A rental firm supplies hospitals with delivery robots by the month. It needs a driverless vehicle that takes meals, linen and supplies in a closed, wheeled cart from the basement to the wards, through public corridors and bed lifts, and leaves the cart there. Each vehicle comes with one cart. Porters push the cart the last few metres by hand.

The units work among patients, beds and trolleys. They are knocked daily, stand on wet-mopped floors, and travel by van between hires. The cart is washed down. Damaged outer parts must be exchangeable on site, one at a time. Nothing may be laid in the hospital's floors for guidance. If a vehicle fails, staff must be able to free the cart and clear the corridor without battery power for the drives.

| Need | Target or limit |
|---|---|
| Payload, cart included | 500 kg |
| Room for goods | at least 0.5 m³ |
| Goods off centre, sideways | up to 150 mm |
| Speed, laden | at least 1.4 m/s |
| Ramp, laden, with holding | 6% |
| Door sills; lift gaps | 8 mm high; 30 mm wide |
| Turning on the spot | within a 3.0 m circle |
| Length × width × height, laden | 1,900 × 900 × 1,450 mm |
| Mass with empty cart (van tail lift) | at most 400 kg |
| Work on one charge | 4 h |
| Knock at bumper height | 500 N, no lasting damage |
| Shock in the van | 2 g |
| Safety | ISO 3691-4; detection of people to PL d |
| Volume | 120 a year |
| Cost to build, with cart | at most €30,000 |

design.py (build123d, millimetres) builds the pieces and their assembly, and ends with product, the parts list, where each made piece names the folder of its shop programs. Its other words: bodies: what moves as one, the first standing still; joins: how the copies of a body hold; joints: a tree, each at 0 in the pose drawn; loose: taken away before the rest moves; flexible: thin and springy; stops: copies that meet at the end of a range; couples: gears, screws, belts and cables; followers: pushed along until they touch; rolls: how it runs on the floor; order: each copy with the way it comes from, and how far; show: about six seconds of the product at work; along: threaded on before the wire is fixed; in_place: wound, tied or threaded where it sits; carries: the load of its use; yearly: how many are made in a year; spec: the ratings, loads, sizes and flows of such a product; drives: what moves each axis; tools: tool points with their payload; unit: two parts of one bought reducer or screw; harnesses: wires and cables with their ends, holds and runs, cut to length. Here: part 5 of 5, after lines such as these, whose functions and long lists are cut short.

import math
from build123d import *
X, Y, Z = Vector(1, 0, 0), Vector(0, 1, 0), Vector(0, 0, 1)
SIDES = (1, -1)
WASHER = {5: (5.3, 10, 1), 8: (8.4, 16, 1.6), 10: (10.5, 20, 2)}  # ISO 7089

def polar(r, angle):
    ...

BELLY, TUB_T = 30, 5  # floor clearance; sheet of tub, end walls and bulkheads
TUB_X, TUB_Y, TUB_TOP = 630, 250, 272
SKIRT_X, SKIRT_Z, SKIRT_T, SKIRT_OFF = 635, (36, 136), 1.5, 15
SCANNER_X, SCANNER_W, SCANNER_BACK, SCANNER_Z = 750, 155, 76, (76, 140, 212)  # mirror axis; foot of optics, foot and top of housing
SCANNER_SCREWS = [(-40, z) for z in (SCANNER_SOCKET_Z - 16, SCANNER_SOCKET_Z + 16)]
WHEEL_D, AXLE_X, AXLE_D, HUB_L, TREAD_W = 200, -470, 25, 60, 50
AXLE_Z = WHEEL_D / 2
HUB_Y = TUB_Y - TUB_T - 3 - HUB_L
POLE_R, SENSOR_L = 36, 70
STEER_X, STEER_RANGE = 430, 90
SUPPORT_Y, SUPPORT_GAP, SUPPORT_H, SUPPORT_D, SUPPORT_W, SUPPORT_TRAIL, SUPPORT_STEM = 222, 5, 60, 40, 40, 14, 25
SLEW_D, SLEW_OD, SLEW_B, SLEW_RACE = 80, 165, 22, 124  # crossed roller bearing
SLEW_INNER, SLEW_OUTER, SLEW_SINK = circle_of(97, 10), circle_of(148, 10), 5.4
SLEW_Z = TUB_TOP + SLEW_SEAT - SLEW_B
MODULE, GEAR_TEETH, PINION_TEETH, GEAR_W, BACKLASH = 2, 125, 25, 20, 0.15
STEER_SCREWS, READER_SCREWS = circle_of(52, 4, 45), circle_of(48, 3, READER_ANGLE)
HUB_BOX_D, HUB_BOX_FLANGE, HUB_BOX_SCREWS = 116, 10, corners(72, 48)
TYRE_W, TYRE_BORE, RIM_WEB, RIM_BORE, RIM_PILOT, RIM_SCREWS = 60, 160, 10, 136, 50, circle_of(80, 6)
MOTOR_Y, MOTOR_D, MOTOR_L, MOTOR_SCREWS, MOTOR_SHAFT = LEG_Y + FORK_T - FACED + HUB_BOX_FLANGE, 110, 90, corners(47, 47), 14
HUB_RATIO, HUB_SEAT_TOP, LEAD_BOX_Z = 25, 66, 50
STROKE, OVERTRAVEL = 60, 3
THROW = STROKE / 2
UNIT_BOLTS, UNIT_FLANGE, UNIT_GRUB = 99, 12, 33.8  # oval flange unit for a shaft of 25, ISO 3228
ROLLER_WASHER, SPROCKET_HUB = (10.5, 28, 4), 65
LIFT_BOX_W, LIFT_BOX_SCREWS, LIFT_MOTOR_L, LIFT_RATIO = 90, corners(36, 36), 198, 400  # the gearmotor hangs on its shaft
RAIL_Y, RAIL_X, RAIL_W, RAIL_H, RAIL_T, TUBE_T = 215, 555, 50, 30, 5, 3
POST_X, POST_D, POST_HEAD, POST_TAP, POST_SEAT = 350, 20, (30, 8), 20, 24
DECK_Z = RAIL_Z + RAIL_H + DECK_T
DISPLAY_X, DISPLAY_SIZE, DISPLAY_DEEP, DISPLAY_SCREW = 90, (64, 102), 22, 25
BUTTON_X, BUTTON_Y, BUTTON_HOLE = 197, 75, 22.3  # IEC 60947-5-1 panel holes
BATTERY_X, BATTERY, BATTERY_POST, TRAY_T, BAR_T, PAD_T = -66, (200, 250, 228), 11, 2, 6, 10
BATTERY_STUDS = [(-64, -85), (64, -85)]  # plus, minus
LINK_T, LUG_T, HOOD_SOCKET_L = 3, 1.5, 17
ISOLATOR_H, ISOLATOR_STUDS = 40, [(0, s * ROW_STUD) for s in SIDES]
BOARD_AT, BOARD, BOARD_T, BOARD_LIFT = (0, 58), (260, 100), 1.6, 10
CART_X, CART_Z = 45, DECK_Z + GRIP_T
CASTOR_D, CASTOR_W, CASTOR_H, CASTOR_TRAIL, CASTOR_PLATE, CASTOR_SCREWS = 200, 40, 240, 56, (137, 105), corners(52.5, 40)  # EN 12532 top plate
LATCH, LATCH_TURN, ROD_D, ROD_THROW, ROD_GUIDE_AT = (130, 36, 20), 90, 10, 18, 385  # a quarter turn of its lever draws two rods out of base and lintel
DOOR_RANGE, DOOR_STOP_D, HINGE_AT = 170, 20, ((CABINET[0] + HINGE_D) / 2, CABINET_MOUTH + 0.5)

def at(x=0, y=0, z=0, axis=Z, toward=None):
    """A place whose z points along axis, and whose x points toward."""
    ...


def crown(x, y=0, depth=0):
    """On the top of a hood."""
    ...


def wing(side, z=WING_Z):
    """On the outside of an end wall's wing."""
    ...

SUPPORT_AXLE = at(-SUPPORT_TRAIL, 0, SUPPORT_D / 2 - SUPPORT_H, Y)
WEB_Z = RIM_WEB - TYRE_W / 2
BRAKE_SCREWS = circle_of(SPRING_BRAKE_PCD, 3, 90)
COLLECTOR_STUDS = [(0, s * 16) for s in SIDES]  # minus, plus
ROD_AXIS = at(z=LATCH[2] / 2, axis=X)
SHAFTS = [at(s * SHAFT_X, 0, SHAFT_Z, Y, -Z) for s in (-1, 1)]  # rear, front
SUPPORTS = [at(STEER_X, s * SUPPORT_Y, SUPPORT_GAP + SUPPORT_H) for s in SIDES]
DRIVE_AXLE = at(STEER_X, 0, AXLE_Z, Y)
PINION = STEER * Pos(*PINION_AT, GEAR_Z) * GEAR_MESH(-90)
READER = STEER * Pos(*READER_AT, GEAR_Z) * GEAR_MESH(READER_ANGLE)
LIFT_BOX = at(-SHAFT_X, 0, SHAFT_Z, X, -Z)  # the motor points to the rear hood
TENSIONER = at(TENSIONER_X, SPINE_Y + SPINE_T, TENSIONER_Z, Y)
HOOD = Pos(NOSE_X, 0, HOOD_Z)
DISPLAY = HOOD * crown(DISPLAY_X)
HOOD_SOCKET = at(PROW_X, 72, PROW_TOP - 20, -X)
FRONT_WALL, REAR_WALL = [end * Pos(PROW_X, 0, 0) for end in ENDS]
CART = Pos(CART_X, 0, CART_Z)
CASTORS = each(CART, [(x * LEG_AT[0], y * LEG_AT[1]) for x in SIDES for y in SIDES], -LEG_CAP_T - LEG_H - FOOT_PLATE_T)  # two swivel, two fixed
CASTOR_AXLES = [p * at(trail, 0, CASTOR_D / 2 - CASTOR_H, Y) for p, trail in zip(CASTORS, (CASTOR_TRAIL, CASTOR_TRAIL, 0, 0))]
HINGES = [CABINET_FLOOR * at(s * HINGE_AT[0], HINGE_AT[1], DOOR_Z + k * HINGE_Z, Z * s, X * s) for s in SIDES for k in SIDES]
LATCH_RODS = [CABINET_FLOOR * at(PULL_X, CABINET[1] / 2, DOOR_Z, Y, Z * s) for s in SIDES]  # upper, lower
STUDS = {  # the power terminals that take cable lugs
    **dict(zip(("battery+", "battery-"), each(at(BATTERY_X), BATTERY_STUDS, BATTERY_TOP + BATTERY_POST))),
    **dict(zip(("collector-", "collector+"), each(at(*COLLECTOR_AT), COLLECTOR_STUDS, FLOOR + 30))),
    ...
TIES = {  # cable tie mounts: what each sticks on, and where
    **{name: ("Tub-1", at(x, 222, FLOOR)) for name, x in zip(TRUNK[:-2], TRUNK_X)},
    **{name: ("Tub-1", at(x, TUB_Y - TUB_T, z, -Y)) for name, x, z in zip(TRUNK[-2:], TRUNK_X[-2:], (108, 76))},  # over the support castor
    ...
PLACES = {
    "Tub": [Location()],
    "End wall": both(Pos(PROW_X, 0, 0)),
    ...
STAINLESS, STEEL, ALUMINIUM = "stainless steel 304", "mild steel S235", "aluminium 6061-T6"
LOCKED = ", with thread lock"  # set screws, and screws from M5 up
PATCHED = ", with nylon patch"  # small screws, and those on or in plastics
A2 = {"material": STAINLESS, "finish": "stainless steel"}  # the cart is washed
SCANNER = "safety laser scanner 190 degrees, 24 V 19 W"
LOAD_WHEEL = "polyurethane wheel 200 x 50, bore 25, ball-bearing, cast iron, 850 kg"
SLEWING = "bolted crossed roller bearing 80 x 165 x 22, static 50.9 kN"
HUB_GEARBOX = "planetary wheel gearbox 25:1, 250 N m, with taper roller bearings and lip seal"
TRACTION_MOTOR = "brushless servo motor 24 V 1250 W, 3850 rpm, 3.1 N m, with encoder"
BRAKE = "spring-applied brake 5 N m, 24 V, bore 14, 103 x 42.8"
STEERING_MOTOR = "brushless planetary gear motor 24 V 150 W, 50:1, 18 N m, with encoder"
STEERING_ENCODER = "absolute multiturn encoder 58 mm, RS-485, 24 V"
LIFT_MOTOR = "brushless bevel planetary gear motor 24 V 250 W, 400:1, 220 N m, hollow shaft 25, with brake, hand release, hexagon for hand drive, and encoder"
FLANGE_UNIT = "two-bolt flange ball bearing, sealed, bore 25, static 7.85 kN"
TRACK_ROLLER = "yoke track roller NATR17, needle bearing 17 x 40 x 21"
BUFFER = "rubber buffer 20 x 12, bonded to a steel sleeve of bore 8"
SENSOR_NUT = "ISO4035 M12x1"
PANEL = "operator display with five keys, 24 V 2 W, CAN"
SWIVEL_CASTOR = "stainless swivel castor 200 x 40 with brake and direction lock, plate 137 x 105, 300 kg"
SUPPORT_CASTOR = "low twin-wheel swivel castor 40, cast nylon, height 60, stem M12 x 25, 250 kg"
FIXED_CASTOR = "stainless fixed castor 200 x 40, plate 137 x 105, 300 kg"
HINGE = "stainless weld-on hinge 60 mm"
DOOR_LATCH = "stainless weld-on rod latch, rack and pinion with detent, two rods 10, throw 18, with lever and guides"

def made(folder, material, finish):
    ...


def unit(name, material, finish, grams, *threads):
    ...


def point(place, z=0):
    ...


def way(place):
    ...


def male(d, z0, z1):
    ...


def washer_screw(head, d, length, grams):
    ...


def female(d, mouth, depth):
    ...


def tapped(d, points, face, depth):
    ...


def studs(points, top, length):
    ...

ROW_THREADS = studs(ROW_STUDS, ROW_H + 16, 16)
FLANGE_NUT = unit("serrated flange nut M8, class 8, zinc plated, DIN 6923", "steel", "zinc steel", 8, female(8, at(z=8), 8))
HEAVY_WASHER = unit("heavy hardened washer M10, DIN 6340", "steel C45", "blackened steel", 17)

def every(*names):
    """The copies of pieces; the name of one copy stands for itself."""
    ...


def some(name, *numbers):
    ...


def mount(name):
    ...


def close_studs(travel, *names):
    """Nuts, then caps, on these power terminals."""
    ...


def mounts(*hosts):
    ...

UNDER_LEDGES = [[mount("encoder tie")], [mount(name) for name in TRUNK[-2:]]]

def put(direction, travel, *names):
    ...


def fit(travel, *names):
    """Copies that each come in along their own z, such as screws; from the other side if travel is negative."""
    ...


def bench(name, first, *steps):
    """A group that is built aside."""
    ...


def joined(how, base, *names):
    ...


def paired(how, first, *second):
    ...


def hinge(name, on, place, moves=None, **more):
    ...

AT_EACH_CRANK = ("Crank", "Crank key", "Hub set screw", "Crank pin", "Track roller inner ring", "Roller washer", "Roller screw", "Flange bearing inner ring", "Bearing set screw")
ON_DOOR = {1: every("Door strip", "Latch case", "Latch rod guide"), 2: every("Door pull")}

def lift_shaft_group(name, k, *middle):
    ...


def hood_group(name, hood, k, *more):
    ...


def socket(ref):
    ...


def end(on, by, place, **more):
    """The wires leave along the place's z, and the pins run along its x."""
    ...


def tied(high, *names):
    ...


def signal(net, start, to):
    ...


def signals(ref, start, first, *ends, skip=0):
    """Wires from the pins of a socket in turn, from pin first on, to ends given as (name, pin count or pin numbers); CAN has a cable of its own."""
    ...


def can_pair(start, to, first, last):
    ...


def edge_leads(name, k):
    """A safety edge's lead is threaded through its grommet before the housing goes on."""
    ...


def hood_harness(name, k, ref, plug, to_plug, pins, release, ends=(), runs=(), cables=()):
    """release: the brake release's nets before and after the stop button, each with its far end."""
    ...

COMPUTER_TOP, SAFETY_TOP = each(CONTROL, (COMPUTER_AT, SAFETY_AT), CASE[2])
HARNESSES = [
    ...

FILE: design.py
    {"name": "Second safety link", "after": "Floor screw-1", "ends": {"J12": socket("J12"), "safety": end("Safety controller-1", "Micro-Fit 2x9", SAFETY_TOP * Pos(-28, 10))},
     "runs": [["J12", 120, "safety"]], "wires": signals("J12", "J12", 1, ("safety", 18)), "cables": [can_pair("J12", "safety", 17, 17)]},
    {"name": "Computer link", "after": "Floor screw-1", "ends": {"J10": socket("J10"), "computer": end("Computer-1", "Micro-Fit 2x6", COMPUTER_TOP * Pos(-40, 20))},
     "runs": [{"via": ["J10", 110, "computer"], "cover": "twisted"}], "wires": signals("J10", "J10", 1, ("computer", 12)), "cables": [can_pair("J10", "computer", 3, 3)]},
    {"name": "Speaker", "after": "Sensor nut-4",
     "ends": {"computer": end("Computer-1", "Micro-Fit 2", COMPUTER_TOP * Pos(-10, 34)), "unit": end("Speaker-1", "lead", REAR_WALL * wing(-1) * at(z=-TUB_T - 1, axis=-Z), pitch=1.6)},
     "holds": tied(7, "speaker"), "runs": [{"via": ["computer", 235, "speaker", 185, [-595, 118, 212], "unit"], "cover": "twisted"}], "wires": [signal(f"AUDIO{k}", f"computer.{k}", f"unit.{k}") for k in (1, 2)]},
    {"name": "Aerial", "after": "Sensor nut-4",
     "ends": {"computer": end("Computer-1", "SMA", COMPUTER_TOP * Pos(14, 12)), "unit": end("Aerial-1", "lead", REAR_WALL * wing(1) * at(z=-TUB_T - 1, axis=-Z))},
     "holds": tied(7, "aerial"), "runs": [["computer", 185, "aerial", 185, [-595, -118, 212], "unit"]], "cables": [{"kind": "coax RG178", "d": 1.8, "from": "computer", "to": "unit"}]},
    *edge_leads("Front", 1), *edge_leads("Rear", 2),
    hood_harness("Front", 1, "J4", end("Hood socket-1", "Micro-Fit 2x10", HOOD_SOCKET * at(-HOOD_SOCKET_L / 2, 0, 6, -X), mates="Front trunk.hood"), [60],
                 [("display", 4), ("start", 2), ("key", 2)], [("PUSH_KEY", "key.3"), ("PUSH_LINK", "plug.20")],
                 {"display": end("Display-1", "Micro-Fit 2x2", DISPLAY * at(0, DISPLAY_SIZE[1] / 2, -15, Y) * Pos(-22, 0)),
                  "key": end("Key switch-1", "spring", HOOD * crown(BUTTON_X, BUTTON_Y, 30) * at(-10, axis=-X), pitch=3)},
                 [["branch", 120, [590, 98, 345], "display"], ["front hood 1", 125, "key"]], [can_pair("plug", "display", 14, 3)]),
    hood_harness("Rear", 2, "J5", socket("J5"), [305, [-620, -70, 190], [-580, 10, 135]], [("start", 2)], [("PUSH_LINK", "plug.14"), ("PUSH", "plug.15")]),
]

product = {
    "name": "Hospital cart carrier, a laser-guided wheeled transport robot (AGV), with its cart",
    "yearly": 120,
    "pieces": {
        "Tub": made("tub", STAINLESS, "brushed stainless steel"),
        "End wall": made("end_wall", STAINLESS, "brushed stainless steel"),
        "Inner wall": made("inner_wall", STAINLESS, "brushed stainless steel"),
        "Front bulkhead": made("front_bulkhead", STAINLESS, "brushed stainless steel"),
        "Rear bulkhead": made("rear_bulkhead", STAINLESS, "brushed stainless steel"),
        "Left ledge": made("left_ledge", STAINLESS, "brushed stainless steel"),
        "Right ledge": made("right_ledge", STAINLESS, "brushed stainless steel"),
        "Guide shelf": made("guide_shelf", STAINLESS, "brushed stainless steel"),
        "Torque lug": made("torque_lug", STAINLESS, "brushed stainless steel"),
        "Wheel box": made("wheel_box", STAINLESS, "brushed stainless steel"),
        "Apron": made("apron", STAINLESS, "brushed stainless steel"),
        "Apron screw": {"bought": "ISO7380 M4x6" + PATCHED, "finish": "blackened steel"},
        "Battery tray": made("battery_tray", STAINLESS, "brushed stainless steel"),
        "Support bracket": made("support_bracket", STAINLESS, "brushed stainless steel"),
        "Support castor": unit(SUPPORT_CASTOR, "steel", "zinc steel", 95, {**male(12, 0, SUPPORT_STEM), "pitch": 1.75}),
        "Support castor fork": unit(SUPPORT_CASTOR, "steel", "zinc steel", 125),
        "Support castor wheels": unit(SUPPORT_CASTOR, "PA6", "black plastic", 65),
        "Support shim": {"bought": "ISO7089 M12"},
        "Support nut": {"bought": "ISO4032 M12" + LOCKED},
        "Bumper shelf": made("bumper_shelf", STEEL, "black paint"),
        "Bumper rim": made("bumper_rim", STEEL, "black paint"),
        "Bumper tab": made("bumper_tab", STEEL, "black paint"),
        "Bumper rib": made("bumper_rib", STEEL, "black paint"),
        "Bumper screw": {"bought": "ISO4762 M8x16" + LOCKED},
        "Nose safety edge": unit("self-adhesive safety edge 28 x 15, curved, 8k2, with lead", "rubber EPDM", "black rubber", 240),
        "Skirt standoff": unit("hexagon standoff M5 x 15, male-female", "stainless steel", "steel", 6, male(5, 0, -6), female(5, at(z=SKIRT_OFF), 11)),
        "Skirt": made("skirt", "steel DC01", "black paint"),
        "Skirt backing": made("skirt_backing", STEEL, "black paint"),
        "Skirt screw": {"bought": "ISO7380 M5x10" + LOCKED, "finish": "blackened steel"},
        "Skirt end screw": {"bought": "ISO7380 M4x6" + PATCHED, "finish": "blackened steel"},
        "Side safety edge": unit("self-adhesive safety edge 28 x 30 x 1270, 8k2, with lead", "rubber EPDM", "black rubber", 600),
        "Grommet": unit("rubber grommet for a 10 mm hole, 5 mm panel", "rubber", "black rubber", 1),
        "Bulkhead grommet": unit("rubber grommet for a 32 mm hole, 5 mm panel", "rubber", "black rubber", 4),
        "Antistatic strap": unit("antistatic strap, conductive rubber", "rubber", "black rubber", 8),
        "Strap screw": {"bought": "ISO7380 M5x8" + LOCKED},
        "Scanner bracket": made("scanner_bracket", STEEL, "black paint"),
        "Scanner bracket screw": {"bought": "ISO7380 M5x8" + LOCKED},
        "Laser scanner": unit(SCANNER, "aluminium", "#e0cc1e paint", 2700, *[female(6, at(x, s * SCANNER_W / 2, z, Y * s), 10) for x, z in SCANNER_SCREWS for s in SIDES]),
        "Scanner window": unit(SCANNER, "PC", "black plastic", 600),
        "Scanner screw": {"bought": "ISO7380 M6x10" + LOCKED, "finish": "blackened steel"},
        "Load wheel centre": unit(LOAD_WHEEL, "cast iron", "grey paint", 2989),
        "Load wheel tread": unit(LOAD_WHEEL, "polyurethane", "#9a4a22 plastic", 392),
        "Load wheel bearings": unit(LOAD_WHEEL, "bearing steel", "steel", 299),
        "Pole ring": unit("magnetic pole ring 62 x 82 x 8, 64 poles", "ferrite", "dark grey plastic", 80),
        "Axle": made("axle", STAINLESS, "stainless steel"),
        "Axle spacer": made("axle_spacer", STAINLESS, "stainless steel"),
        "Axle washer": unit("shaft end washer 10.5 x 36 x 3", "steel", "zinc steel", 22),
        "Axle screw": {"bought": "ISO4762 M10x20" + LOCKED},
        "Wheel encoder": unit("magnetic wheel encoder head M12, two channels, 24 V, with lead", "brass", "nickel", 45, male(12, 2, SENSOR_L - 6)),
        "Lift switch": unit("inductive proximity switch M12, PNP, 24 V, with lead", "brass", "nickel", 40, male(12, 2, SENSOR_L - 6)),
        "Sensor nut": {"bought": SENSOR_NUT},
        "Drive bridge": made("drive_bridge", "structural steel S355", "zinc steel"),
        "Bridge screw": {"bought": "ISO4762 M8x25" + LOCKED},
        "Slewing bearing outer ring": unit(SLEWING, "bearing steel", "ground steel", 1479),
        "Slewing bearing inner ring": unit(SLEWING, "bearing steel", "ground steel", 1121, *tapped(5, SLEW_INNER, at(z=SLEW_B), SLEW_B)),
        "Outer ring screw": {"bought": "ISO4762 M5x25" + LOCKED},
        "Steering gear": made("steering_gear", "steel C45", "blackened steel"),
        "Inner ring screw": {"bought": "ISO4762 M5x30" + LOCKED},
        "Stop peg": unit("hardened dowel pin 10 m6 x 40, steel, ISO 8734", "bearing steel 100Cr6", "ground steel", 24),
        "Steering buffer": unit(BUFFER, "rubber NBR", "black rubber", 3),
        "Steering buffer sleeve": unit(BUFFER, "steel", "zinc steel", 7),
        "Buffer screw": {"bought": "ISO4762 M8x20" + LOCKED},
        "Wire mast": made("wire_mast", ALUMINIUM, "aluminium"),
        "Mast screw": {"bought": "ISO7380 M5x30" + LOCKED},
        "Glide plate": made("glide_plate", STAINLESS, "brushed stainless steel"),
        "Glide spacer": unit("spacer sleeve 5.3 x 12 x 4", "steel", "zinc steel", 3),
        "Glide plate screw": {"bought": "ISO7380 M5x16" + LOCKED},
        "Cable clamp": unit("two-hole cable clamp, bore 16", "PA6", "black plastic", 4),
        "Clamp screw": {"bought": "ISO4762 M4x16" + PATCHED},
        "Fork top": made("fork_top", STEEL, "dark grey paint"),
        "Fork leg": made("fork_leg", STEEL, "dark grey paint"),
        "Fork gusset": made("fork_gusset", STEEL, "dark grey paint"),
        "Fork screw": {"bought": "ISO4762 M8x25" + LOCKED},
        "Mudguard": made("mudguard", STAINLESS, "brushed stainless steel"),
        "Mudguard screw": {"bought": "ISO7380 M5x10" + LOCKED},
        "Hub gearbox case": unit(HUB_GEARBOX, "steel", "black paint", 3900, *tapped(6, MOTOR_SCREWS, at(z=MOTOR_Y), HUB_BOX_FLANGE)),
        "Hub gearbox output": unit(HUB_GEARBOX, "steel", "ground steel", 2100, *tapped(8, RIM_SCREWS, at(z=WEB_Z, axis=-Z), 13)),
        "Hub gearbox sun": unit(HUB_GEARBOX, "steel", "ground steel", 100),
        "Gearbox screw": {"bought": "ISO4762 M8x20" + LOCKED},
        "Wheel rim": made("wheel_rim", "steel C45", "blackened steel"),
        "Drive tyre": unit("polyurethane tread 200 x 60 x 20, 92 Shore A, cast on the rim, 900 kg", "polyurethane", "#9a4a22 plastic", 810),
        "Wheel screw": {"bought": "ISO4762 M8x20" + LOCKED},
        "Traction motor stator": unit(TRACTION_MOTOR, "aluminium", "black paint", 3700, *tapped(5, BRAKE_SCREWS, at(z=MOTOR_L), 11)),
        "Traction motor rotor": unit(TRACTION_MOTOR, "steel", "steel", 1330),
        "Motor screw": {"bought": "ISO4762 M6x16" + LOCKED},
        "Brake key": unit("parallel key DIN 6885 A 5 x 5 x 16", "steel C45", "steel", 3),
        "Brake body": unit(BRAKE, STEEL, "zinc steel", 1008),
        "Brake plate": unit(BRAKE, STEEL, "nitrided grey steel", 348),
        "Brake rotor": unit(BRAKE, "steel hub, aluminium disc with linings", "black linings", 144),
        "Brake leads": unit(BRAKE, "copper wire in silicone", "red silicone", 0.31),
        "Brake screw": {"bought": "ISO4762 M5x50" + LOCKED},
        "Pillar": made("pillar", "free-cutting steel 11SMnPb30", "zinc steel"),
        "Upper pillar screw": {"bought": "ISO4762 M8x25" + LOCKED},
        "Lower pillar screw": {"bought": "ISO4762 M8x20" + LOCKED},
        "Steering plate": made("steering_plate", STEEL, "zinc steel"),
        "Steering gearmotor": unit(STEERING_MOTOR, "steel", "black paint", 2500, *tapped(5, STEER_SCREWS, at(), 12)),
        "Steering output shaft": unit(STEERING_MOTOR, "steel", "ground steel", 95),
        "Steering motor screw": {"bought": "ISO4762 M5x16" + LOCKED},
        "Pinion key": unit("parallel key DIN 6885 A 5 x 5 x 25", "steel C45", "steel", 5),
        "Steering pinion": made("steering_pinion", "steel C45", "blackened steel"),
        "Steering encoder": unit(STEERING_ENCODER, "aluminium", "aluminium", 260, *tapped(4, READER_SCREWS, at(), 8)),
        "Steering encoder shaft": unit(STEERING_ENCODER, "stainless steel", "ground steel", 40),
        "Encoder screw": {"bought": "ISO4762 M4x12" + PATCHED},
        "Encoder pinion": made("encoder_pinion", "acetal (POM)", "white plastic"),
        "Pinion set screw": {"bought": "ISO4026 M4x8" + LOCKED},
        "Lift shaft": made("lift_shaft", "steel C45", "blackened steel"),
        "Gearmotor key": unit("parallel key DIN 6885 A 8 x 7 x 70", "steel C45", "steel", 30),
        "Sprocket key": unit("parallel key DIN 6885 A 8 x 7 x 25", "steel C45", "steel", 10),
        "Crank key": unit("parallel key DIN 6885 A 6 x 6 x 18", "steel C45", "steel", 5),
        "Lift gearmotor": unit(LIFT_MOTOR, "aluminium", "#3c5a82 paint", 8050, *tapped(8, LIFT_BOX_SCREWS, at(0, -LIFT_BOX_W / 2, 0, -Y), 19)),
        "Lift motor shaft": unit(LIFT_MOTOR, "steel", "ground steel", 150),
        "Lift hollow shaft": unit(LIFT_MOTOR, "steel", "ground steel", 880, female(6, at(0, 22.5, 52, Y), 10)),
        "Torque arm": made("torque_arm", STEEL, "zinc steel"),
        "Lift motor screw": washer_screw("socket cap", 8, 20, 17),
        "Flange bearing": unit(FLANGE_UNIT, "cast iron", "green paint", 535),
        "Flange bearing inner ring": unit(FLANGE_UNIT, "bearing steel 100Cr6", "bright steel", 86, female(6, at(0, 16.85, UNIT_GRUB, Y), 4.35)),
        "Bearing set screw": {"bought": "ISO4026 M6x6" + LOCKED},
        "Bearing screw": washer_screw("socket cap", 10, 25, 32),
        "Sprocket": unit("sprocket 08B-1, 20 teeth, bore 25, keyway 8", "steel C45", "steel", 690, female(6, at(SPROCKET_HUB / 2, 0, 14, X), 16.5)),
        "Chain": unit("roller chain 08B-1, simplex, 100 pitches", "steel", "grey steel", 890),
        "Chain tensioner": made("chain_tensioner", "acetal (POM)", "white plastic"),
        "Tensioner sleeve": unit("spacer sleeve 10.5 x 20 x 25", "stainless steel", "stainless steel", 45),
        "Tensioner cheek": HEAVY_WASHER,
        "Tensioner nut": {"bought": "ISO4032 M10"},
        "Tensioner screw": washer_screw("socket cap", 10, 55, 50),
        "Crank": made("crank", "steel C45", "blackened steel"),
        "Switch cam": made("switch_cam", STEEL, "zinc steel"),
        "Hub set screw": {"bought": "ISO4026 M6x10" + LOCKED},
        "Crank pin": made("crank_pin", "steel C45", "blackened steel"),
        "Track roller inner ring": unit(TRACK_ROLLER, "bearing steel", "ground steel", 42),
        "Track roller": unit(TRACK_ROLLER, "bearing steel", "ground steel", 102),
        "Roller washer": HEAVY_WASHER,
        "Roller screw": {"bought": "ISO4762 M10x50" + LOCKED},
        "Guide bush": made("guide_bush", "acetal (POM)", "white plastic"),
        "Bush screw": {"bought": "ISO4762 M5x16" + LOCKED},
        "Guide post": made("guide_post", STAINLESS, "stainless steel"),
        "Post circlip": {**unit("external circlip DIN 471, 20 x 1.2", "spring steel", "blackened steel", 1.3), "flexible": True},
        "Post screw": washer_screw("socket cap", 8, 20, 17),
        "Lift rail": made("lift_rail", STEEL, "dark grey paint"),
        "Cross tube": made("cross_tube", STEEL, "dark grey paint"),
        "End cross tube": made("end_cross_tube", STEEL, "dark grey paint"),
        "Lift shoe": made("lift_shoe", STEEL, "dark grey paint"),
        "Wear plate": made("wear_plate", "wear steel 450 HB", "blackened steel"),
        "Wear plate screw": {"bought": "ISO10642 M5x16" + LOCKED},
        "Hood carrier": made("hood_carrier", STEEL, "dark grey paint"),
        "Cover bracket": made("cover_bracket", STEEL, "dark grey paint"),
        "Side cover": made("side_cover", "aluminium 5052-H32", "black paint"),
        "Cover screw": {"bought": "ISO7380 M5x8" + LOCKED},
        "Deck": made("deck", STAINLESS, "brushed stainless steel"),
        "Deck screw": {"bought": "ISO7380 M5x8" + LOCKED, "finish": "blackened steel"},
        "Deck window": made("deck_window", "acrylic", "clear"),
        "Grip strip": made("grip_strip", "rubber NBR", "black rubber"),
        "Front hood": made("front_hood", "ABS", "black plastic"),
        "Rear hood": made("rear_hood", "ABS", "black plastic"),
        "Hood screw": {"bought": "ISO7380 M5x12" + PATCHED, "finish": "stainless steel"},
        "Signal lens": made("signal_lens", "resin", "clear"),
        "Signal lamp": unit("amber LED lamp 8 mm, 24 V 0.5 W, with leads", "PC", "orange plastic", 6),
        "Display": unit(PANEL, "ABS", "light grey plastic", 190, *[female(4, at(0, s * DISPLAY_SCREW, -DISPLAY_DEEP, -Z), 8) for s in SIDES]),
        "Display glass": unit(PANEL, "glass", "#4f93a8 plastic", 10),
        "Display gasket": made("display_gasket", "foam", "black rubber"),
        "Display clamp": made("display_clamp", STAINLESS, "brushed stainless steel"),
        "Display screw": {"bought": "ISO7380 M4x8" + PATCHED},
        "Stop disc": unit("yellow backing disc for a 22 mm stop button", "PVC", "yellow plastic", 4),
        "Stop button": unit("one-piece emergency stop button M22, short body, mushroom 40, three NC contacts", "PA6", "red plastic", 45, male(22, 0, -16)),
        "Front start button": unit("push button 22 mm, white, 1 NO", "PA6", "white plastic", 22, male(22, 0, -16)),
        "Rear start button": unit("push button 22 mm, black, 1 NO", "PA6", "black plastic", 22, male(22, 0, -16)),
        "Key switch": unit("key switch 22 mm, three positions, spring return from the third, 2 NO, with key", "PA6", "grey plastic", 40, male(22, 0, -16)),
        "Button nut": unit("panel ring nut M22 x 1.5", "PA6", "black plastic", 2, female(22, at(z=6), 6)),
        "Cart photocell": unit("diffuse photocell, PNP, 24 V, with M8 connector", "ABS", "blue plastic", 20),
        "Photocell screw": {"bought": "ISO4762 M3x16" + PATCHED},
        "Battery": unit("LiFePO4 battery 25.6 V 100 Ah with BMS protection, thermistor and CAN, steel case", "steel", "#2d4f7c paint", 28000, *studs(BATTERY_STUDS, BATTERY[2] + BATTERY_POST + 14, 14)),
        "Battery pad": made("battery_pad", "foam", "black rubber"),
        "Battery bar": made("battery_bar", STAINLESS, "brushed stainless steel"),
        "Battery bar screw": {"bought": "ISO4762 M5x16" + LOCKED},
        "Edge guard": unit("self-adhesive rubber edge trim for 10 mm plate, 40 long", "rubber EPDM", "black rubber", 3),
        "Drive plate": made("drive_plate", ALUMINIUM, "aluminium"),
        "Motor controller": unit("servo motor controller 24 V 60 A, 150 A peak, CANopen in and out, with current limit, logic supply, link precharge, two-channel STO, quick stop input and brake output",
                                 "aluminium", "anodised aluminium", 780),
        "Switchgear plate": made("switchgear_plate", ALUMINIUM, "aluminium"),
        "Isolator": unit("panel battery isolator switch 48 V 150 A", "PBT", "black plastic", 220, *studs(ISOLATOR_STUDS, ISOLATOR_H + 16, 16), female(4, at(z=-TUB_T - 15, axis=-Z), 10)),
        "Isolator screw": {"bought": "ISO7380 M4x8" + PATCHED},
        "Isolator knob": unit("red switch handle 48, for a square spindle of 8", "PA6", "red plastic", 25),
        "Knob screw": {"bought": "ISO7380 M4x12" + PATCHED},
        "Main fuse": unit("fuse holder 32 V with 80 A main fuse", "PBT", "black plastic", 130, *ROW_THREADS),
        "Fuse holder": unit("fuse holder 32 V with 60 A drive fuse and 7.5 A logic fuse", "PBT", "black plastic", 140, *ROW_THREADS),
        "Contactor": unit("sealed DC contactor 150 A with mirror contact, coil 24 V with suppressor", "PBT", "black plastic", 430, *ROW_THREADS),
        "Minus block": unit("insulated terminal block, two linked M8 studs, 150 A", "PBT", "black plastic", 150, *ROW_THREADS),
        "Busbar": made("busbar", "copper", "copper"),
        "Busbar nut": FLANGE_NUT,
        "Terminal nut": FLANGE_NUT,
        "Terminal cap": unit("push-on insulating cap for a nut of 13 across flats", "PVC", "black plastic", 2),
        "Charge collector": unit("charge collector, two sprung copper shoes, 60 A", "PA6-GF30", "black plastic", 900, *studs(COLLECTOR_STUDS, 44, 14)),
        "Wake fuse": unit("blade fuse holder 32 V with 5 A fuse", "PA6", "black plastic", 14),
        "Wake fuse screw": {"bought": "ISO7380 M4x8" + PATCHED},
        "Logic converter": unit("DC/DC converter, 18 to 36 V in, 24 V 120 W out", "aluminium", "anodised aluminium", 420),
        "Control plate": made("control_plate", ALUMINIUM, "aluminium"),
        "Computer": unit("fanless box computer 24 V 15 W with CAN, RS-422, wireless LAN and audio amplifier", "aluminium", "dark grey paint", 850),
        "Safety controller": unit("safety controller 24 V 4 W, PL d, with speed monitor, relay output and CAN", "PC", "yellow plastic", 420),
        "Equipment screw": {"bought": "ISO7380 M5x10" + PATCHED},
        "Floor screw": washer_screw("socket button head", 5, 12, 3),
        "Collector screw": {"bought": "ISO7380 M5x10" + LOCKED},
        "Board standoff": unit("hexagon standoff M3 x 10, male-female", "brass", "nickel", 2, male(3, 0, -5), female(3, at(z=BOARD_LIFT), 6.6)),
        "Interface board": made("interface_board", "FR4", "green"),
        "Board screw": {"bought": "ISO4762 M3x6" + PATCHED},
        "Speaker": unit("sealed speaker 8 ohm 5 W, with lead", "ABS", "black plastic", 90),
        "Aerial": unit("low wireless LAN antenna, with coax lead", "ABS", "black plastic", 45),
        "Service socket": unit("sealed flange socket, four poles, 5 A, with cap", "PA6", "black plastic", 40),
        "Wing screw": {"bought": "ISO7380 M4x8" + PATCHED},
        "Hood socket": unit("Micro-Fit 2x10 wire-to-wire connector, with its contacts, in a self-adhesive holder", "PA6", "black plastic", 6),
        "Tie mount": unit("self-adhesive cable tie mount 19 x 19", "PA6", "white plastic", 1),
        "Tie saddle": unit("screw-on cable tie mount 22 x 16", "PA6", "white plastic", 2),
        "Saddle screw": {"bought": "ISO7380 M4x8" + PATCHED},
        "Cart base": made("cart_base", STAINLESS, "brushed stainless steel"),
        "Cart bearer": made("cart_bearer", STAINLESS, "brushed stainless steel"),
        "Cart leg": made("cart_leg", STAINLESS, "brushed stainless steel"),
        "Leg cap": made("leg_cap", STAINLESS, "brushed stainless steel"),
        "Castor plate": made("castor_plate", STAINLESS, "brushed stainless steel"),
        "Swivel castor": unit(SWIVEL_CASTOR, "stainless steel", "stainless steel", 700),
        "Swivel castor fork": unit(SWIVEL_CASTOR, "stainless steel", "stainless steel", 1400),
        "Swivel castor wheel": unit(SWIVEL_CASTOR, "PA6", "#9aa0aa plastic", 900),
        "Fixed castor": unit(FIXED_CASTOR, "stainless steel", "stainless steel", 1250),
        "Fixed castor wheel": unit(FIXED_CASTOR, "PA6", "#9aa0aa plastic", 900),

        "Castor screw": unit("socket cap screw M10 x 16, stainless A2-70, with captive washer" + LOCKED, STAINLESS, "stainless steel", 27, male(10, 0, WASHER[10][2] - 16)),
        "Cabinet shell": made("cabinet_shell", STAINLESS, "polished stainless steel"),
        "Door post": made("door_post", STAINLESS, "brushed stainless steel"),
        "Lintel": made("lintel", STAINLESS, "brushed stainless steel"),
        "Handle rail": made("handle_rail", STAINLESS, "brushed stainless steel"),
        "Cabinet roof": made("cabinet_roof", STAINLESS, "polished stainless steel"),
        "Push handle": made("push_handle", STAINLESS, "polished stainless steel"),
        "Card plate": made("card_plate", "acrylic", "white plastic"),
        "Tag plate": made("tag_plate", STAINLESS, "polished stainless steel"),
        "Door buffer": unit("rubber buffer 30 x 56 with a stainless steel insert M6", "rubber EPDM", "black rubber", 45, female(6, at(axis=-Z), 9)),
        "Door buffer screw": {"bought": "ISO7380 M6x8, stainless" + LOCKED, **A2},
        "Door stop": unit("rubber buffer 20 x 20 with a stainless steel stud M6 x 18", "rubber EPDM", "black rubber", 13, male(6, 0, -18)),
        "Door stop nut": {"bought": "ISO4032 M6, stainless" + LOCKED, **A2},
        "Catch angle": made("catch_angle", STAINLESS, "brushed stainless steel"),
        "Magnetic catch": unit("magnetic catch 32 x 13 x 13, pull 1.5 kg", "PA6", "white plastic", 8),
        "Catch screw": {"bought": "ISO4762 M3x8, stainless" + PATCHED, **A2},
        "Strike plate": unit("self-adhesive strike plate 30 x 12, magnetic stainless steel", "stainless steel 420", "stainless steel", 3),
        "Cabinet door": made("cabinet_door", STAINLESS, "polished stainless steel"),
        "Door stile": made("door_stile", STAINLESS, "brushed stainless steel"),
        "Door pull": made("door_pull", STAINLESS, "polished stainless steel"),
        "Door strip": made("door_strip", STAINLESS, "polished stainless steel"),
        "Latch case": unit(DOOR_LATCH, STAINLESS, "stainless steel", 260),
        "Latch lever": unit(DOOR_LATCH, STAINLESS, "polished stainless steel", 235),
        "Latch rod": unit(DOOR_LATCH, STAINLESS, "stainless steel", 265),
        "Latch rod guide": unit(DOOR_LATCH, STAINLESS, "stainless steel", 34),
        "Hinge fixed leaf": unit(HINGE, "stainless steel 304", "stainless steel", 75),
        "Hinge door leaf": unit(HINGE, "stainless steel 304", "stainless steel", 30),
    },
    "bodies": {
        "frame": every("Tub"),
        "fork": every("Steering gear", "Slewing bearing inner ring", "Inner ring screw", "Stop peg", "Wire mast", "Mast screw", "Fork top", "Fork leg", "Fork gusset", "Fork screw",
                      "Mudguard", "Mudguard screw", "Cable clamp-1", *some("Clamp screw", 1, 2), every("Saddle screw")[-1],
                      "Hub gearbox case", "Gearbox screw", "Traction motor stator", "Motor screw", "Brake body", "Brake plate", "Brake leads", "Brake screw", mount("fork")),
        "drive wheel": every("Hub gearbox output", "Wheel rim", "Drive tyre", "Wheel screw"),
        "traction rotor": every("Traction motor rotor", "Hub gearbox sun", "Brake key", "Brake rotor"),
        "steering pinion": every("Steering output shaft", "Pinion key", "Steering pinion", "Pinion set screw-1"),
        "encoder pinion": every("Steering encoder shaft", "Encoder pinion", "Pinion set screw-2"),
        **{f"{side} wheel": [f"{n}-{k}" for n in ("Load wheel centre", "Load wheel tread", "Pole ring")] for k, side in ((1, "left"), (2, "right"))},
        "rear cranks": every("Lift shaft-1", "Lift hollow shaft", "Gearmotor key", "Sprocket key-1", "Sprocket-1", *some("Hub set screw", 5, 9))
        + [c for n in AT_EACH_CRANK for c in some(n, 1, 2)],
        "front cranks": every("Lift shaft-2", "Switch cam", "Sprocket key-2", "Sprocket-2", *some("Hub set screw", 6, 7, 8))
        + [c for n in AT_EACH_CRANK for c in some(n, 3, 4)],
        **{f"roller {k}": some("Track roller", k) for k in (1, 2, 3, 4)},
        "tensioner": every("Chain tensioner"),
        "lift rotor": every("Lift motor shaft"),
        **{f"support {body} {k}": some(f"Support castor {piece}", k) for body, piece in (("swivel", "fork"), ("castor", "wheels")) for k in (1, 2)},
        "upper body": every("Lift rail", "Cross tube", "End cross tube", "Lift shoe", "Wear plate", "Wear plate screw", "Guide post", "Post circlip", "Post screw", "Hood carrier", "Cover bracket", "Side cover", "Cover screw",
                            "Deck", "Deck screw", "Deck window", "Grip strip", "Front hood", "Rear hood", "Hood screw", "Signal lens", "Signal lamp", "Display", "Display glass", "Display gasket", "Display clamp", "Display screw",
                            "Stop disc", "Stop button", "Front start button", "Rear start button", "Key switch", "Button nut", "Cart photocell", "Photocell screw", *mounts("Front hood-1", "Rear hood-1")),
        "cart": every("Cart base", "Cart bearer", "Cart leg", "Leg cap", "Castor plate", "Swivel castor", "Fixed castor", "Castor screw", "Cabinet shell", "Cabinet roof", "Push handle", "Card plate",
                      "Tag plate", "Door buffer", "Door buffer screw", "Door stop", "Door stop nut", "Hinge fixed leaf", "Door post", "Lintel", "Handle rail", "Catch angle", "Magnetic catch", "Catch screw"),
        **{f"swivel {k}": some("Swivel castor fork", k) for k in (1, 2)},
        **{f"castor {k}": [copy] for k, copy in enumerate(every("Swivel castor wheel", "Fixed castor wheel"), 1)},
        **{f"door {k}": [f"Cabinet door-{k}", *ON_DOOR[k], f"Door stile-{k}", *some("Strike plate", 2 * k - 1, 2 * k), *some("Hinge door leaf", 2 * k - 1, 2 * k)] for k in (1, 2)},
        "latch": every("Latch lever"),
        **{f"latch rod {k}": some("Latch rod", k) for k in (1, 2)},
    },
    "joins": [  # all welds are MIG or TIG fillets
        *joined("weld", "Tub-1", "End wall", "Inner wall", "Front bulkhead", "Rear bulkhead", "Left ledge", "Right ledge", "Guide shelf", "Battery tray", "Wheel box", "Support bracket"),
        *paired("weld", "Wheel box", "Inner wall"), *joined("weld", "Torque lug-1", "Inner wall-2", "Rear bulkhead"),
        *[join for wall in every("Inner wall") for join in joined("weld", wall, "Front bulkhead", "Rear bulkhead")], *paired("weld", "Guide shelf", "Inner wall"),
        *joined("weld", "Fork top-1", "Fork leg", "Fork gusset"), *joined("weld", "Fork leg-1", "Fork gusset"), *paired("weld", "Bumper rib", "Bumper tab"),
        *[join for k in (1, 2) for join in (
            *joined("weld", f"Bumper shelf-{k}", f"Bumper rim-{k}", *some("Bumper tab", 2 * k - 1, 2 * k), *some("Bumper rib", 2 * k - 1, 2 * k)),
            *joined("weld", f"Skirt-{k}", *some("Skirt backing", 2 * k - 1, 2 * k)),
            *joined("weld", f"Lift rail-{k}", "Cross tube", "End cross tube", "Hood carrier", *some("Lift shoe", k, k + 2), *some("Cover bracket", 3 * k - 2, 3 * k - 1, 3 * k)),
            *joined("weld", f"Cabinet door-{k}", *ON_DOOR[k], f"Door stile-{k}", *some("Hinge door leaf", 2 * k - 1, 2 * k)),
            *joined("weld", f"Leg cap-{k}", *some("Cart bearer", 4, 5)), *joined("weld", f"Leg cap-{k + 2}", *some("Cart bearer", 1, 2)))],
        *joined("weld", "Cart base-1", "Cart bearer", "Cabinet shell", "Tag plate", "Door post", "Catch angle-1"), ["Catch angle-2", "Cabinet roof-1", "weld"], *paired("weld", "Castor plate", "Cart leg"), *paired("weld", "Leg cap", "Cart leg"),
        *joined("weld", "Cabinet shell-1", "Cabinet roof", "Push handle", "Hinge fixed leaf", "Door post", "Handle rail"), ["Handle rail-1", "Door post-1", "weld"], ["Tag plate-1", "Castor plate-2", "weld"],
        *joined("weld", "Lintel-1", "Door post"),
        *[[mount(name), host, "glue"] for name, (host, _) in TIES.items()],
        ["Hood socket-1", "End wall-1", "glue"], *paired("press", "Terminal cap", "Terminal nut", "Busbar nut"), *joined("glue", "Inner wall-2", "Edge guard"),
        ["Stop peg-1", "Steering gear-1", "glue"],  # retaining compound; it also stands on the fork's top
        ["Drive tyre-1", "Wheel rim-1", "glue"],  # a wheel maker casts the tread on the primed rim
        ["Display gasket-1", "Display-1", "glue"], *paired("glue", "Strike plate", *some("Cabinet door", 1, 1, 2, 2)),
        *paired("glue", "Nose safety edge", "Bumper rim"), *paired("glue", "Side safety edge", "Skirt"), *paired("glue", "Pole ring", "Load wheel centre"),
        *joined("glue", "Deck-1", "Grip strip", "Deck window"), *paired("glue", "Battery pad", "Battery bar"), *joined("glue", "Cabinet shell-1", "Card plate"),
        *joined("glue", "Front hood-1", *some("Signal lens", 1, 2), *some("Signal lamp", 1, 2)), *joined("glue", "Rear hood-1", *some("Signal lens", 3, 4), *some("Signal lamp", 3, 4)),
    ],
    "joints": [
        hinge("steering", "frame", at(STEER_X, 0, SLEW_Z), "fork", range=[-STEER_RANGE, STEER_RANGE]),
        hinge("drive wheel", "fork", DRIVE_AXLE),
        hinge("traction rotor", "fork", DRIVE_AXLE),
        hinge("steering pinion", "frame", PINION),
        hinge("encoder pinion", "frame", READER),
        *[hinge(f"{side} wheel", "frame", at(AXLE_X, s * (HUB_Y + HUB_L / 2), AXLE_Z, Y)) for side, s in zip(("left", "right"), SIDES)],
        hinge("lift", "frame", SHAFTS[0], "rear cranks", range=[0, 180]),
        hinge("front cranks", "frame", SHAFTS[1]),
        hinge("lift rotor", "frame", LIFT_BOX),
        *[hinge(f"roller {k}", "rear cranks" if k < 3 else "front cranks", p) for k, p in enumerate(PLACES["Track roller"], 1)],
        hinge("tensioner", "frame", TENSIONER),
        *[joint for k, p in enumerate(SUPPORTS, 1) for joint in (hinge(f"support swivel {k}", "frame", p), hinge(f"support castor {k}", f"support swivel {k}", p * SUPPORT_AXLE))],
        {"name": "deck", "type": "slide", "on": "frame", "moves": "upper body", "at": [POST_X, RAIL_Y, TUB_TOP], "axis": [0, 0, 1], "range": [-STROKE, OVERTRAVEL]},  # above 0 is only the play to the posts' heads
        # The cart only rests on the deck's rubber strips; once it is set down, the vehicle drives out from under it
        {"name": "cart", "type": "slide", "on": "upper body", "moves": "cart", "at": point(CART), "axis": [0, 0, 1], "range": [0, CART_Z], "loose": True},
        *[hinge(f"swivel {k}", "cart", CASTORS[k - 1], after={"cart": CART_Z}, holds_by=[f"Swivel castor-{k}", f"Swivel castor fork-{k}"]) for k in (1, 2)],  # they turn all round once the vehicle has left
        *[hinge(f"castor {k}", f"swivel {k}" if k < 3 else "cart", p) for k, p in enumerate(CASTOR_AXLES, 1)],
        *[hinge(f"door {k}", "cart", HINGES[2 * k - 1], range=[-DOOR_RANGE, 0], after={"latch": -LATCH_TURN, **first}, holds_by="hand") for k, first in ((1, {}), (2, {"door 1": -90}))],
        hinge("latch", "door 1", LATCH_RODS[0], range=[-LATCH_TURN, 0], holds_by=["Latch case-1", "Latch lever-1"]),
        *[{"name": f"latch rod {k}", "type": "slide", "on": "door 1", "moves": f"latch rod {k}", "at": point(p * ROD_AXIS), "axis": way(p * ROD_AXIS), "range": [-ROD_THROW, 0]} for k, p in enumerate(LATCH_RODS, 1)],
    ],
    "stops": [{"joint": f"door {k}", "at": -DOOR_RANGE, "between": [f"Cabinet door-{k}", f"Door stop-{k}"]} for k in (1, 2)],
    "couples": [
        {"follows": "traction rotor", "drive": "drive wheel", "ratio": HUB_RATIO, "between": ["Hub gearbox sun-1", "Hub gearbox output-1"], "unit": True},
        {"follows": "lift rotor", "drive": "lift", "ratio": LIFT_RATIO, "between": ["Lift motor shaft-1", "Lift hollow shaft-1"], "unit": True},
        {"follows": "steering pinion", "drive": "steering", "ratio": -GEAR_TEETH / PINION_TEETH, "between": ["Steering pinion-1", "Steering gear-1"]},
        {"follows": "encoder pinion", "drive": "steering", "ratio": -GEAR_TEETH / PINION_TEETH, "between": ["Encoder pinion-1", "Steering gear-1"]},
        {"follows": "front cranks", "drive": "lift", "ratio": 1, "between": ["Sprocket-2", "Sprocket-1"], "belt": "Chain-1"},
        *[{"follows": f"latch rod {k}", "drive": "latch", "ratio": ROD_THROW / LATCH_TURN, "between": [f"Latch rod-{k}", "Latch lever-1"], "unit": True} for k in (1, 2)],
    ],
    "followers": [{"joint": "deck", "between": ["Wear plate-1", "Track roller-1"], "toward": -1}],
    "rolls": {"along": [1, 0, 0], "wheels": [["drive wheel", "Drive tyre-1"], ["left wheel", "Load wheel tread-1"], ["right wheel", "Load wheel tread-2"]]},
    "drives": [
        {"joint": "drive wheel", "by": ["Traction motor stator-1", "Traction motor rotor-1"], "rated": 73, "peak": 190, "speed": 920, "brake": True},  # 3.1 N m x 25 x 0.95; 1.6 m/s
        {"joint": "steering", "by": ["Steering gearmotor-1", "Steering output shaft-1"], "rated": 80, "peak": 160, "speed": 60},  # 18 N m x 5 x 0.9
        {"joint": "lift", "by": ["Lift gearmotor-1", "Lift hollow shaft-1"], "rated": 220, "peak": 320, "speed": 45, "brake": True},  # 0.8 N m x 400 x 0.7
    ],
    "tools": [{"on": "Deck-1", "at": [0, 0, DECK_Z], "payload_kg": 500}],
    "carries": [{"on": every("Grip strip"), "newtons": 4905}],
    "spec": {"size": [1700, None, None], "grams": 330000, "volts": 25.6, "watts": 400, "run_hours": 4},
    "harnesses": HARNESSES,
    "order": [
        {"put": ["Tub-1"]},
        *put(Z, 300, "Battery tray", "Support bracket"), *put(Z, 300, "Left ledge", "Right ledge"), *put(Z, 300, "Inner wall"), *put(Z, 300, "Wheel box"), *put(Z, 300, "Front bulkhead", "Rear bulkhead", "Guide shelf"), *put(Z, 300, "Torque lug"),
        *put(X, 60, "End wall-1"), *put(-X, 60, "End wall-2"),
        *[{"put": copies, "path": [[0, s * 90, 0], [0, 0, 260]]} for s, copies in zip(SIDES, UNDER_LEDGES)],
        *put(Z, 260, *[copy for copy in mounts(*every("Tub", "Inner wall", "End wall", "Front bulkhead")) if copy not in sum(UNDER_LEDGES, [])]),
        *fit(20, "Grommet", "Bulkhead grommet", "Antistatic strap"), *fit(40, "Strap screw"),
        *[step for k, s in zip((1, 2), SIDES) for step in (
            {"group": f"support {k}", "steps": [{"put": [f"{name}-{k}" for name in PLACES if name.startswith("Support castor")]}, *fit(40, f"Support shim-{k}")]},
            *put(-Z, 100, f"@support {k}"), {"put": [f"Support nut-{k}"], "path": [[0, 0, 25], [0, -s * 90, 0], [0, 0, 230]]})],
        *[step for k, s in zip((1, 2), SIDES) for step in (
            *bench(f"bumper {k}", f"Bumper shelf-{k}", put(-Z, 50, f"Bumper rim-{k}", *some("Bumper tab", 2 * k - 1, 2 * k)), put(-Z, 50, *some("Bumper rib", 2 * k - 1, 2 * k)),
                   put(X * s, 60, f"Nose safety edge-{k}")),
            *put(X * s, 80, f"@bumper {k}"), *put(X * s, 80, f"Scanner bracket-{k}"))],
        *fit(30, "Bumper screw", "Scanner bracket screw"),
        *put(X, 120, "Laser scanner-1", "Scanner window-1"), *put(-X, 120, "Laser scanner-2", "Scanner window-2"), *fit(20, "Scanner screw"),
        *fit(30, "Speaker", "Aerial", "Service socket", "Isolator"), *fit(20, "Wing screw"), *fit(60, "Isolator screw"), *fit(30, "Isolator knob"), *fit(20, "Knob screw"),
        # electrics
        *fit(70, *mounts(*every("Bumper shelf"))), *put(Z, 80, "Hood socket"),
        *bench("drives", "Drive plate", fit(30, "Motor controller"), fit(100, *some("Equipment screw", *range(1, 13)))),
        *bench("switchgear", "Switchgear plate", fit(30, "Main fuse", "Fuse holder", "Contactor", "Minus block"), fit(100, *some("Equipment screw", *range(13, 25))), fit(50, "Busbar"), fit(50, "Busbar nut")),
        *bench("controls", "Control plate", fit(30, "Board standoff", "Computer", "Safety controller"), fit(60, *some("Equipment screw", *range(25, 33))), fit(50, "Interface board"), fit(30, "Board screw")),
        *[{"put": every(name), "path": [[0, 0, 30], [0, 50, 0], [0, 0, 230]]} for name in ("Wake fuse", "Wake fuse screw")], *fit(-70, "Charge collector"), *fit(30, "Collector screw"),
        *put(Z, 300, "@switchgear"), *put(Z, 300, "@controls"), *put(Z, 300, "Logic converter"), *fit(260, *every("Floor screw")[4:]),
        *put(Z, 300, "@drives"), *fit(75, *every("Tie saddle")[:-1]), *fit(75, *every("Saddle screw")[:-1]), *fit(260, *every("Floor screw")[:4]),
        *close_studs(220, "collector-", "collector+", "main out", "branch", "drives+", "minus b", "charge out", "charge in", "fused+"), *close_studs(30, "isolator in", "isolator out"),
        *fit(220, *every("Terminal cap")[len(STUDS):]),
        # load wheels
        *[step for k in (1, 2) for step in (
            {"group": f"load wheel {k}", "steps": [{"put": [f"Load wheel {n}-{k}" for n in ("centre", "tread", "bearings")]}, *fit(-20, f"Pole ring-{k}")]},
            {"put": [f"@load wheel {k}"], "from": [0, 0, -1], "travel": 220})],
        *put(-Z, 120, "Axle spacer"), *fit(-130, "Axle"), *fit(20, "Axle washer"), *fit(30, "Axle screw"), *fit(70, "Wheel encoder", "Lift switch"), *fit(50, "Sensor nut"),
        # lift
        *lift_shaft_group("rear shaft", 1, fit(20, "Gearmotor key"), put(-Y, 270, "Lift gearmotor", "Lift hollow shaft", "Lift motor shaft"), fit(60, "Hub set screw-9"),
                          fit(170, "Torque arm"), fit(40, "Lift motor screw")),
        *lift_shaft_group("front shaft", 2, fit(190, "Switch cam-1"), fit(190, "Switch cam-2"), fit(20, *some("Hub set screw", 7, 8))),
        *put(Z, 260, "@rear shaft"), *put(Z, 120, "@front shaft"), *fit(30, "Bearing screw"),
        *fit(40, "Bearing set screw"),  # last, when the bearings have slid to the walls as welded
        *fit(70, "Tensioner screw"), *fit(50, "Tensioner sleeve"), *fit(50, "Chain tensioner"), *fit(30, "Tensioner cheek"), *fit(30, "Tensioner nut"), {"put": ["Chain-1"], "in_place": "wound"},
        *[step for k in (1, 2, 3, 4) for step in (*bench(f"guide {k}", f"Guide post-{k}", put(Z, 130, f"Guide bush-{k}"), put(Z, 30, f"Post circlip-{k}")), *put(Z, 80, f"@guide {k}"))],
        *fit(30, "Bush screw"),
        # steered drive
        *bench("fork", "Fork top", put(-Z, 40, "Fork leg"), put(Y, 60, "Fork gusset"), fit(200, mount("fork")), fit(200, every("Saddle screw")[-1])),
        *bench("drive wheel", "Wheel rim", fit(70, "Drive tyre")),  # cast in place
        *bench("steering gear", "Steering gear", fit(50, "Stop peg")),
        *bench("steering motor", "Steering plate", put(-Z, 70, "Steering gearmotor", "Steering output shaft"), put(-Z, 70, "Steering encoder", "Steering encoder shaft"),
               fit(60, "Steering motor screw", "Encoder screw"), fit(12, "Pinion key"), fit(-50, "Steering pinion", "Encoder pinion"), fit(15, "Pinion set screw")),
        *bench("steered drive", "Drive bridge", put(-Z, 40, "Slewing bearing outer ring", "Slewing bearing inner ring"),
               *[put(-Z, 30, f"Steering buffer-{k}", f"Steering buffer sleeve-{k}") for k in (1, 2)], fit(40, "Outer ring screw", "Buffer screw"),
               put(-Z, 50, "@steering gear"), fit(40, "Inner ring screw"), put(-Z, 40, "@fork"), fit(30, "Fork screw"),
               put(Y, 110, "Hub gearbox case", "Hub gearbox output", "Hub gearbox sun"), fit(30, "Gearbox screw"), put(-Y, 140, "@drive wheel"), fit(30, "Wheel screw"), put(-Y, 170, "Mudguard"), fit(90, "Mudguard screw"),
               put(Y, 60, "Traction motor stator", "Traction motor rotor"), fit(100, "Motor screw"), fit(12, "Brake key"),
               put(Y, 40, "Brake body", "Brake plate", "Brake rotor", "Brake leads"), fit(60, "Brake screw"),
               put(-Z, 80, "Pillar"), fit(30, "Upper pillar screw"), put(-Z, 70, "@steering motor"), fit(30, "Lower pillar screw"), fit(60, "Wire mast"), fit(30, "Mast screw"),
               fit(20, "Glide spacer"), fit(40, "Glide plate"), fit(30, "Glide plate screw")),
        *put(Z, 320, "@steered drive"), *fit(30, "Bridge screw"), *fit(40, "Cable clamp"), *fit(30, "Clamp screw"),
        # battery, aprons, skirts
        *fit(20, "Edge guard"), *put(Z, 300, "Battery"), *bench("battery bar", "Battery bar", put(-Z, 20, "Battery pad")), *put(Z, 40, "@battery bar"), *fit(30, "Battery bar screw"), *close_studs(220, "battery+", "battery-", "main in", "minus a"),
        *fit(-50, "Apron"), *fit(20, "Apron screw"), *fit(20, "Skirt standoff"),
        *[step for k, s in zip((1, 2), SIDES) for step in (*bench(f"skirt {k}", f"Skirt-{k}", fit(30, *some("Skirt backing", 2 * k - 1, 2 * k))), *put(Y * s, 50, f"@skirt {k}"))],
        *fit(20, "Skirt screw", "Skirt end screw"), *put(Y, 30, "Side safety edge-1"), *put(-Y, 30, "Side safety edge-2"),
        # upper body
        *bench("lift frame", "Lift rail", put(Z, 50, "Cross tube", "End cross tube", "Cover bracket"), put(-Z, 50, "Lift shoe", "Hood carrier"), put(-Z, 20, "Wear plate"), fit(30, "Wear plate screw"),
               put(Z, 40, "Cart photocell"), fit(25, "Photocell screw")),
        *put(Z, 200, "@lift frame"), *fit(60, "Post screw"), *put(Y, 60, "Side cover-1"), *put(-Y, 60, "Side cover-2"), *fit(30, "Cover screw"),
        *hood_group("front hood", "Front hood", 1, fit(60, "Front start button", "Key switch"), fit(-40, *some("Button nut", 3, 5)), fit(20, "Display gasket"),
                    fit(40, "Display", "Display glass"), fit(-30, "Display clamp"), fit(20, "Display screw")),
        *hood_group("rear hood", "Rear hood", 2, fit(60, "Rear start button"), fit(-40, "Button nut-4")),
        *put(Z, 200, "@front hood"), *put(Z, 200, "@rear hood"), *fit(20, "Hood screw"),
        *put(Z, 40, "Deck"), *fit(20, "Deck screw"), *put(Z, 20, "Grip strip", "Deck window"),
        # cart
        *[step for k, outside in ((1, ("Door strip", "Latch rod guide")), (2, ("Door pull",)))
          for step in bench(f"door {k}", f"Cabinet door-{k}", put(Y, 30, *outside), put(-Y, 40, f"Door stile-{k}"), put(-Y, 40, *some("Strike plate", 2 * k - 1, 2 * k)))],
        *bench("cart", "Cart base", put(-Z, 80, "Cart bearer"), put(-Z, 40, "Leg cap"), put(-Z, 40, "Cart leg"), put(-Z, 40, "Castor plate"), put(Z, 40, "Cabinet shell", "Catch angle-1"),
               put(-X, 40, "Handle rail"), put(Y, 100, "Door post"), put(Y, 60, "Lintel"), put(Z, 50, "Cabinet roof"), put(-Z, 60, "Catch angle-2"),
               fit(30, "Push handle", "Tag plate"), put(Y, 80, "Magnetic catch"), fit(30, "Catch screw", "Door buffer"), fit(70, "Door buffer screw"), put(Y, 80, "@door 2"), put(Y, 80, "@door 1"),
               *[put(X * SIDES[k > 2], 30, f"Hinge fixed leaf-{k}", f"Hinge door leaf-{k}") for k in (1, 2, 3, 4)],
               [{"put": [f"Latch rod-{k}"], "path": [[0, 0, -s * 52], [0, 80, 0]]} for k, s in zip((1, 2), SIDES)],
               put(Y, 60, "Latch case", "Latch lever"),  # the latch is welded to the shut door, with its rods in their holes
               *[put(-Z, 40, *[f"{name}-{k}" for name in PLACES if name.startswith(kind)]) for kind in ("Swivel castor", "Fixed castor") for k in (1, 2)],
               [{"put": [copy for k, copy in enumerate(every("Castor screw")) if CASTOR_SCREWS[k % 4][1] * s > 0], "path": [[0, 0, -25], [0, s * 25, 0], [0, 0, -240]]} for s in SIDES],
               fit(30, "Card plate", "Door stop"), fit(70, "Door stop nut")),
        *put(Z, 420, "@cart"),  # in use the vehicle drives under it
    ],
    "show": [
        {"move": {"roll": 600}, "seconds": 1.5},
        {"move": {"lift": 90}, "seconds": 0.6},
        *[{"move": {"lift": angle, "cart": round(abs(polar(THROW, angle)[0]), 1)}, "seconds": 0.2} for angle in (120, 150, 180)],
        {"move": {"steering": 90}, "seconds": 0.7},
        {"move": {"steering": 0}, "seconds": 0.7},
        *[{"move": {"lift": angle, "cart": round(abs(polar(THROW, angle)[0]), 1)}, "seconds": 0.2} for angle in (150, 120, 90)],
        {"move": {"lift": 0}, "seconds": 0.6},
        {"move": {"roll": 0}, "seconds": 1.5},
    ],
}
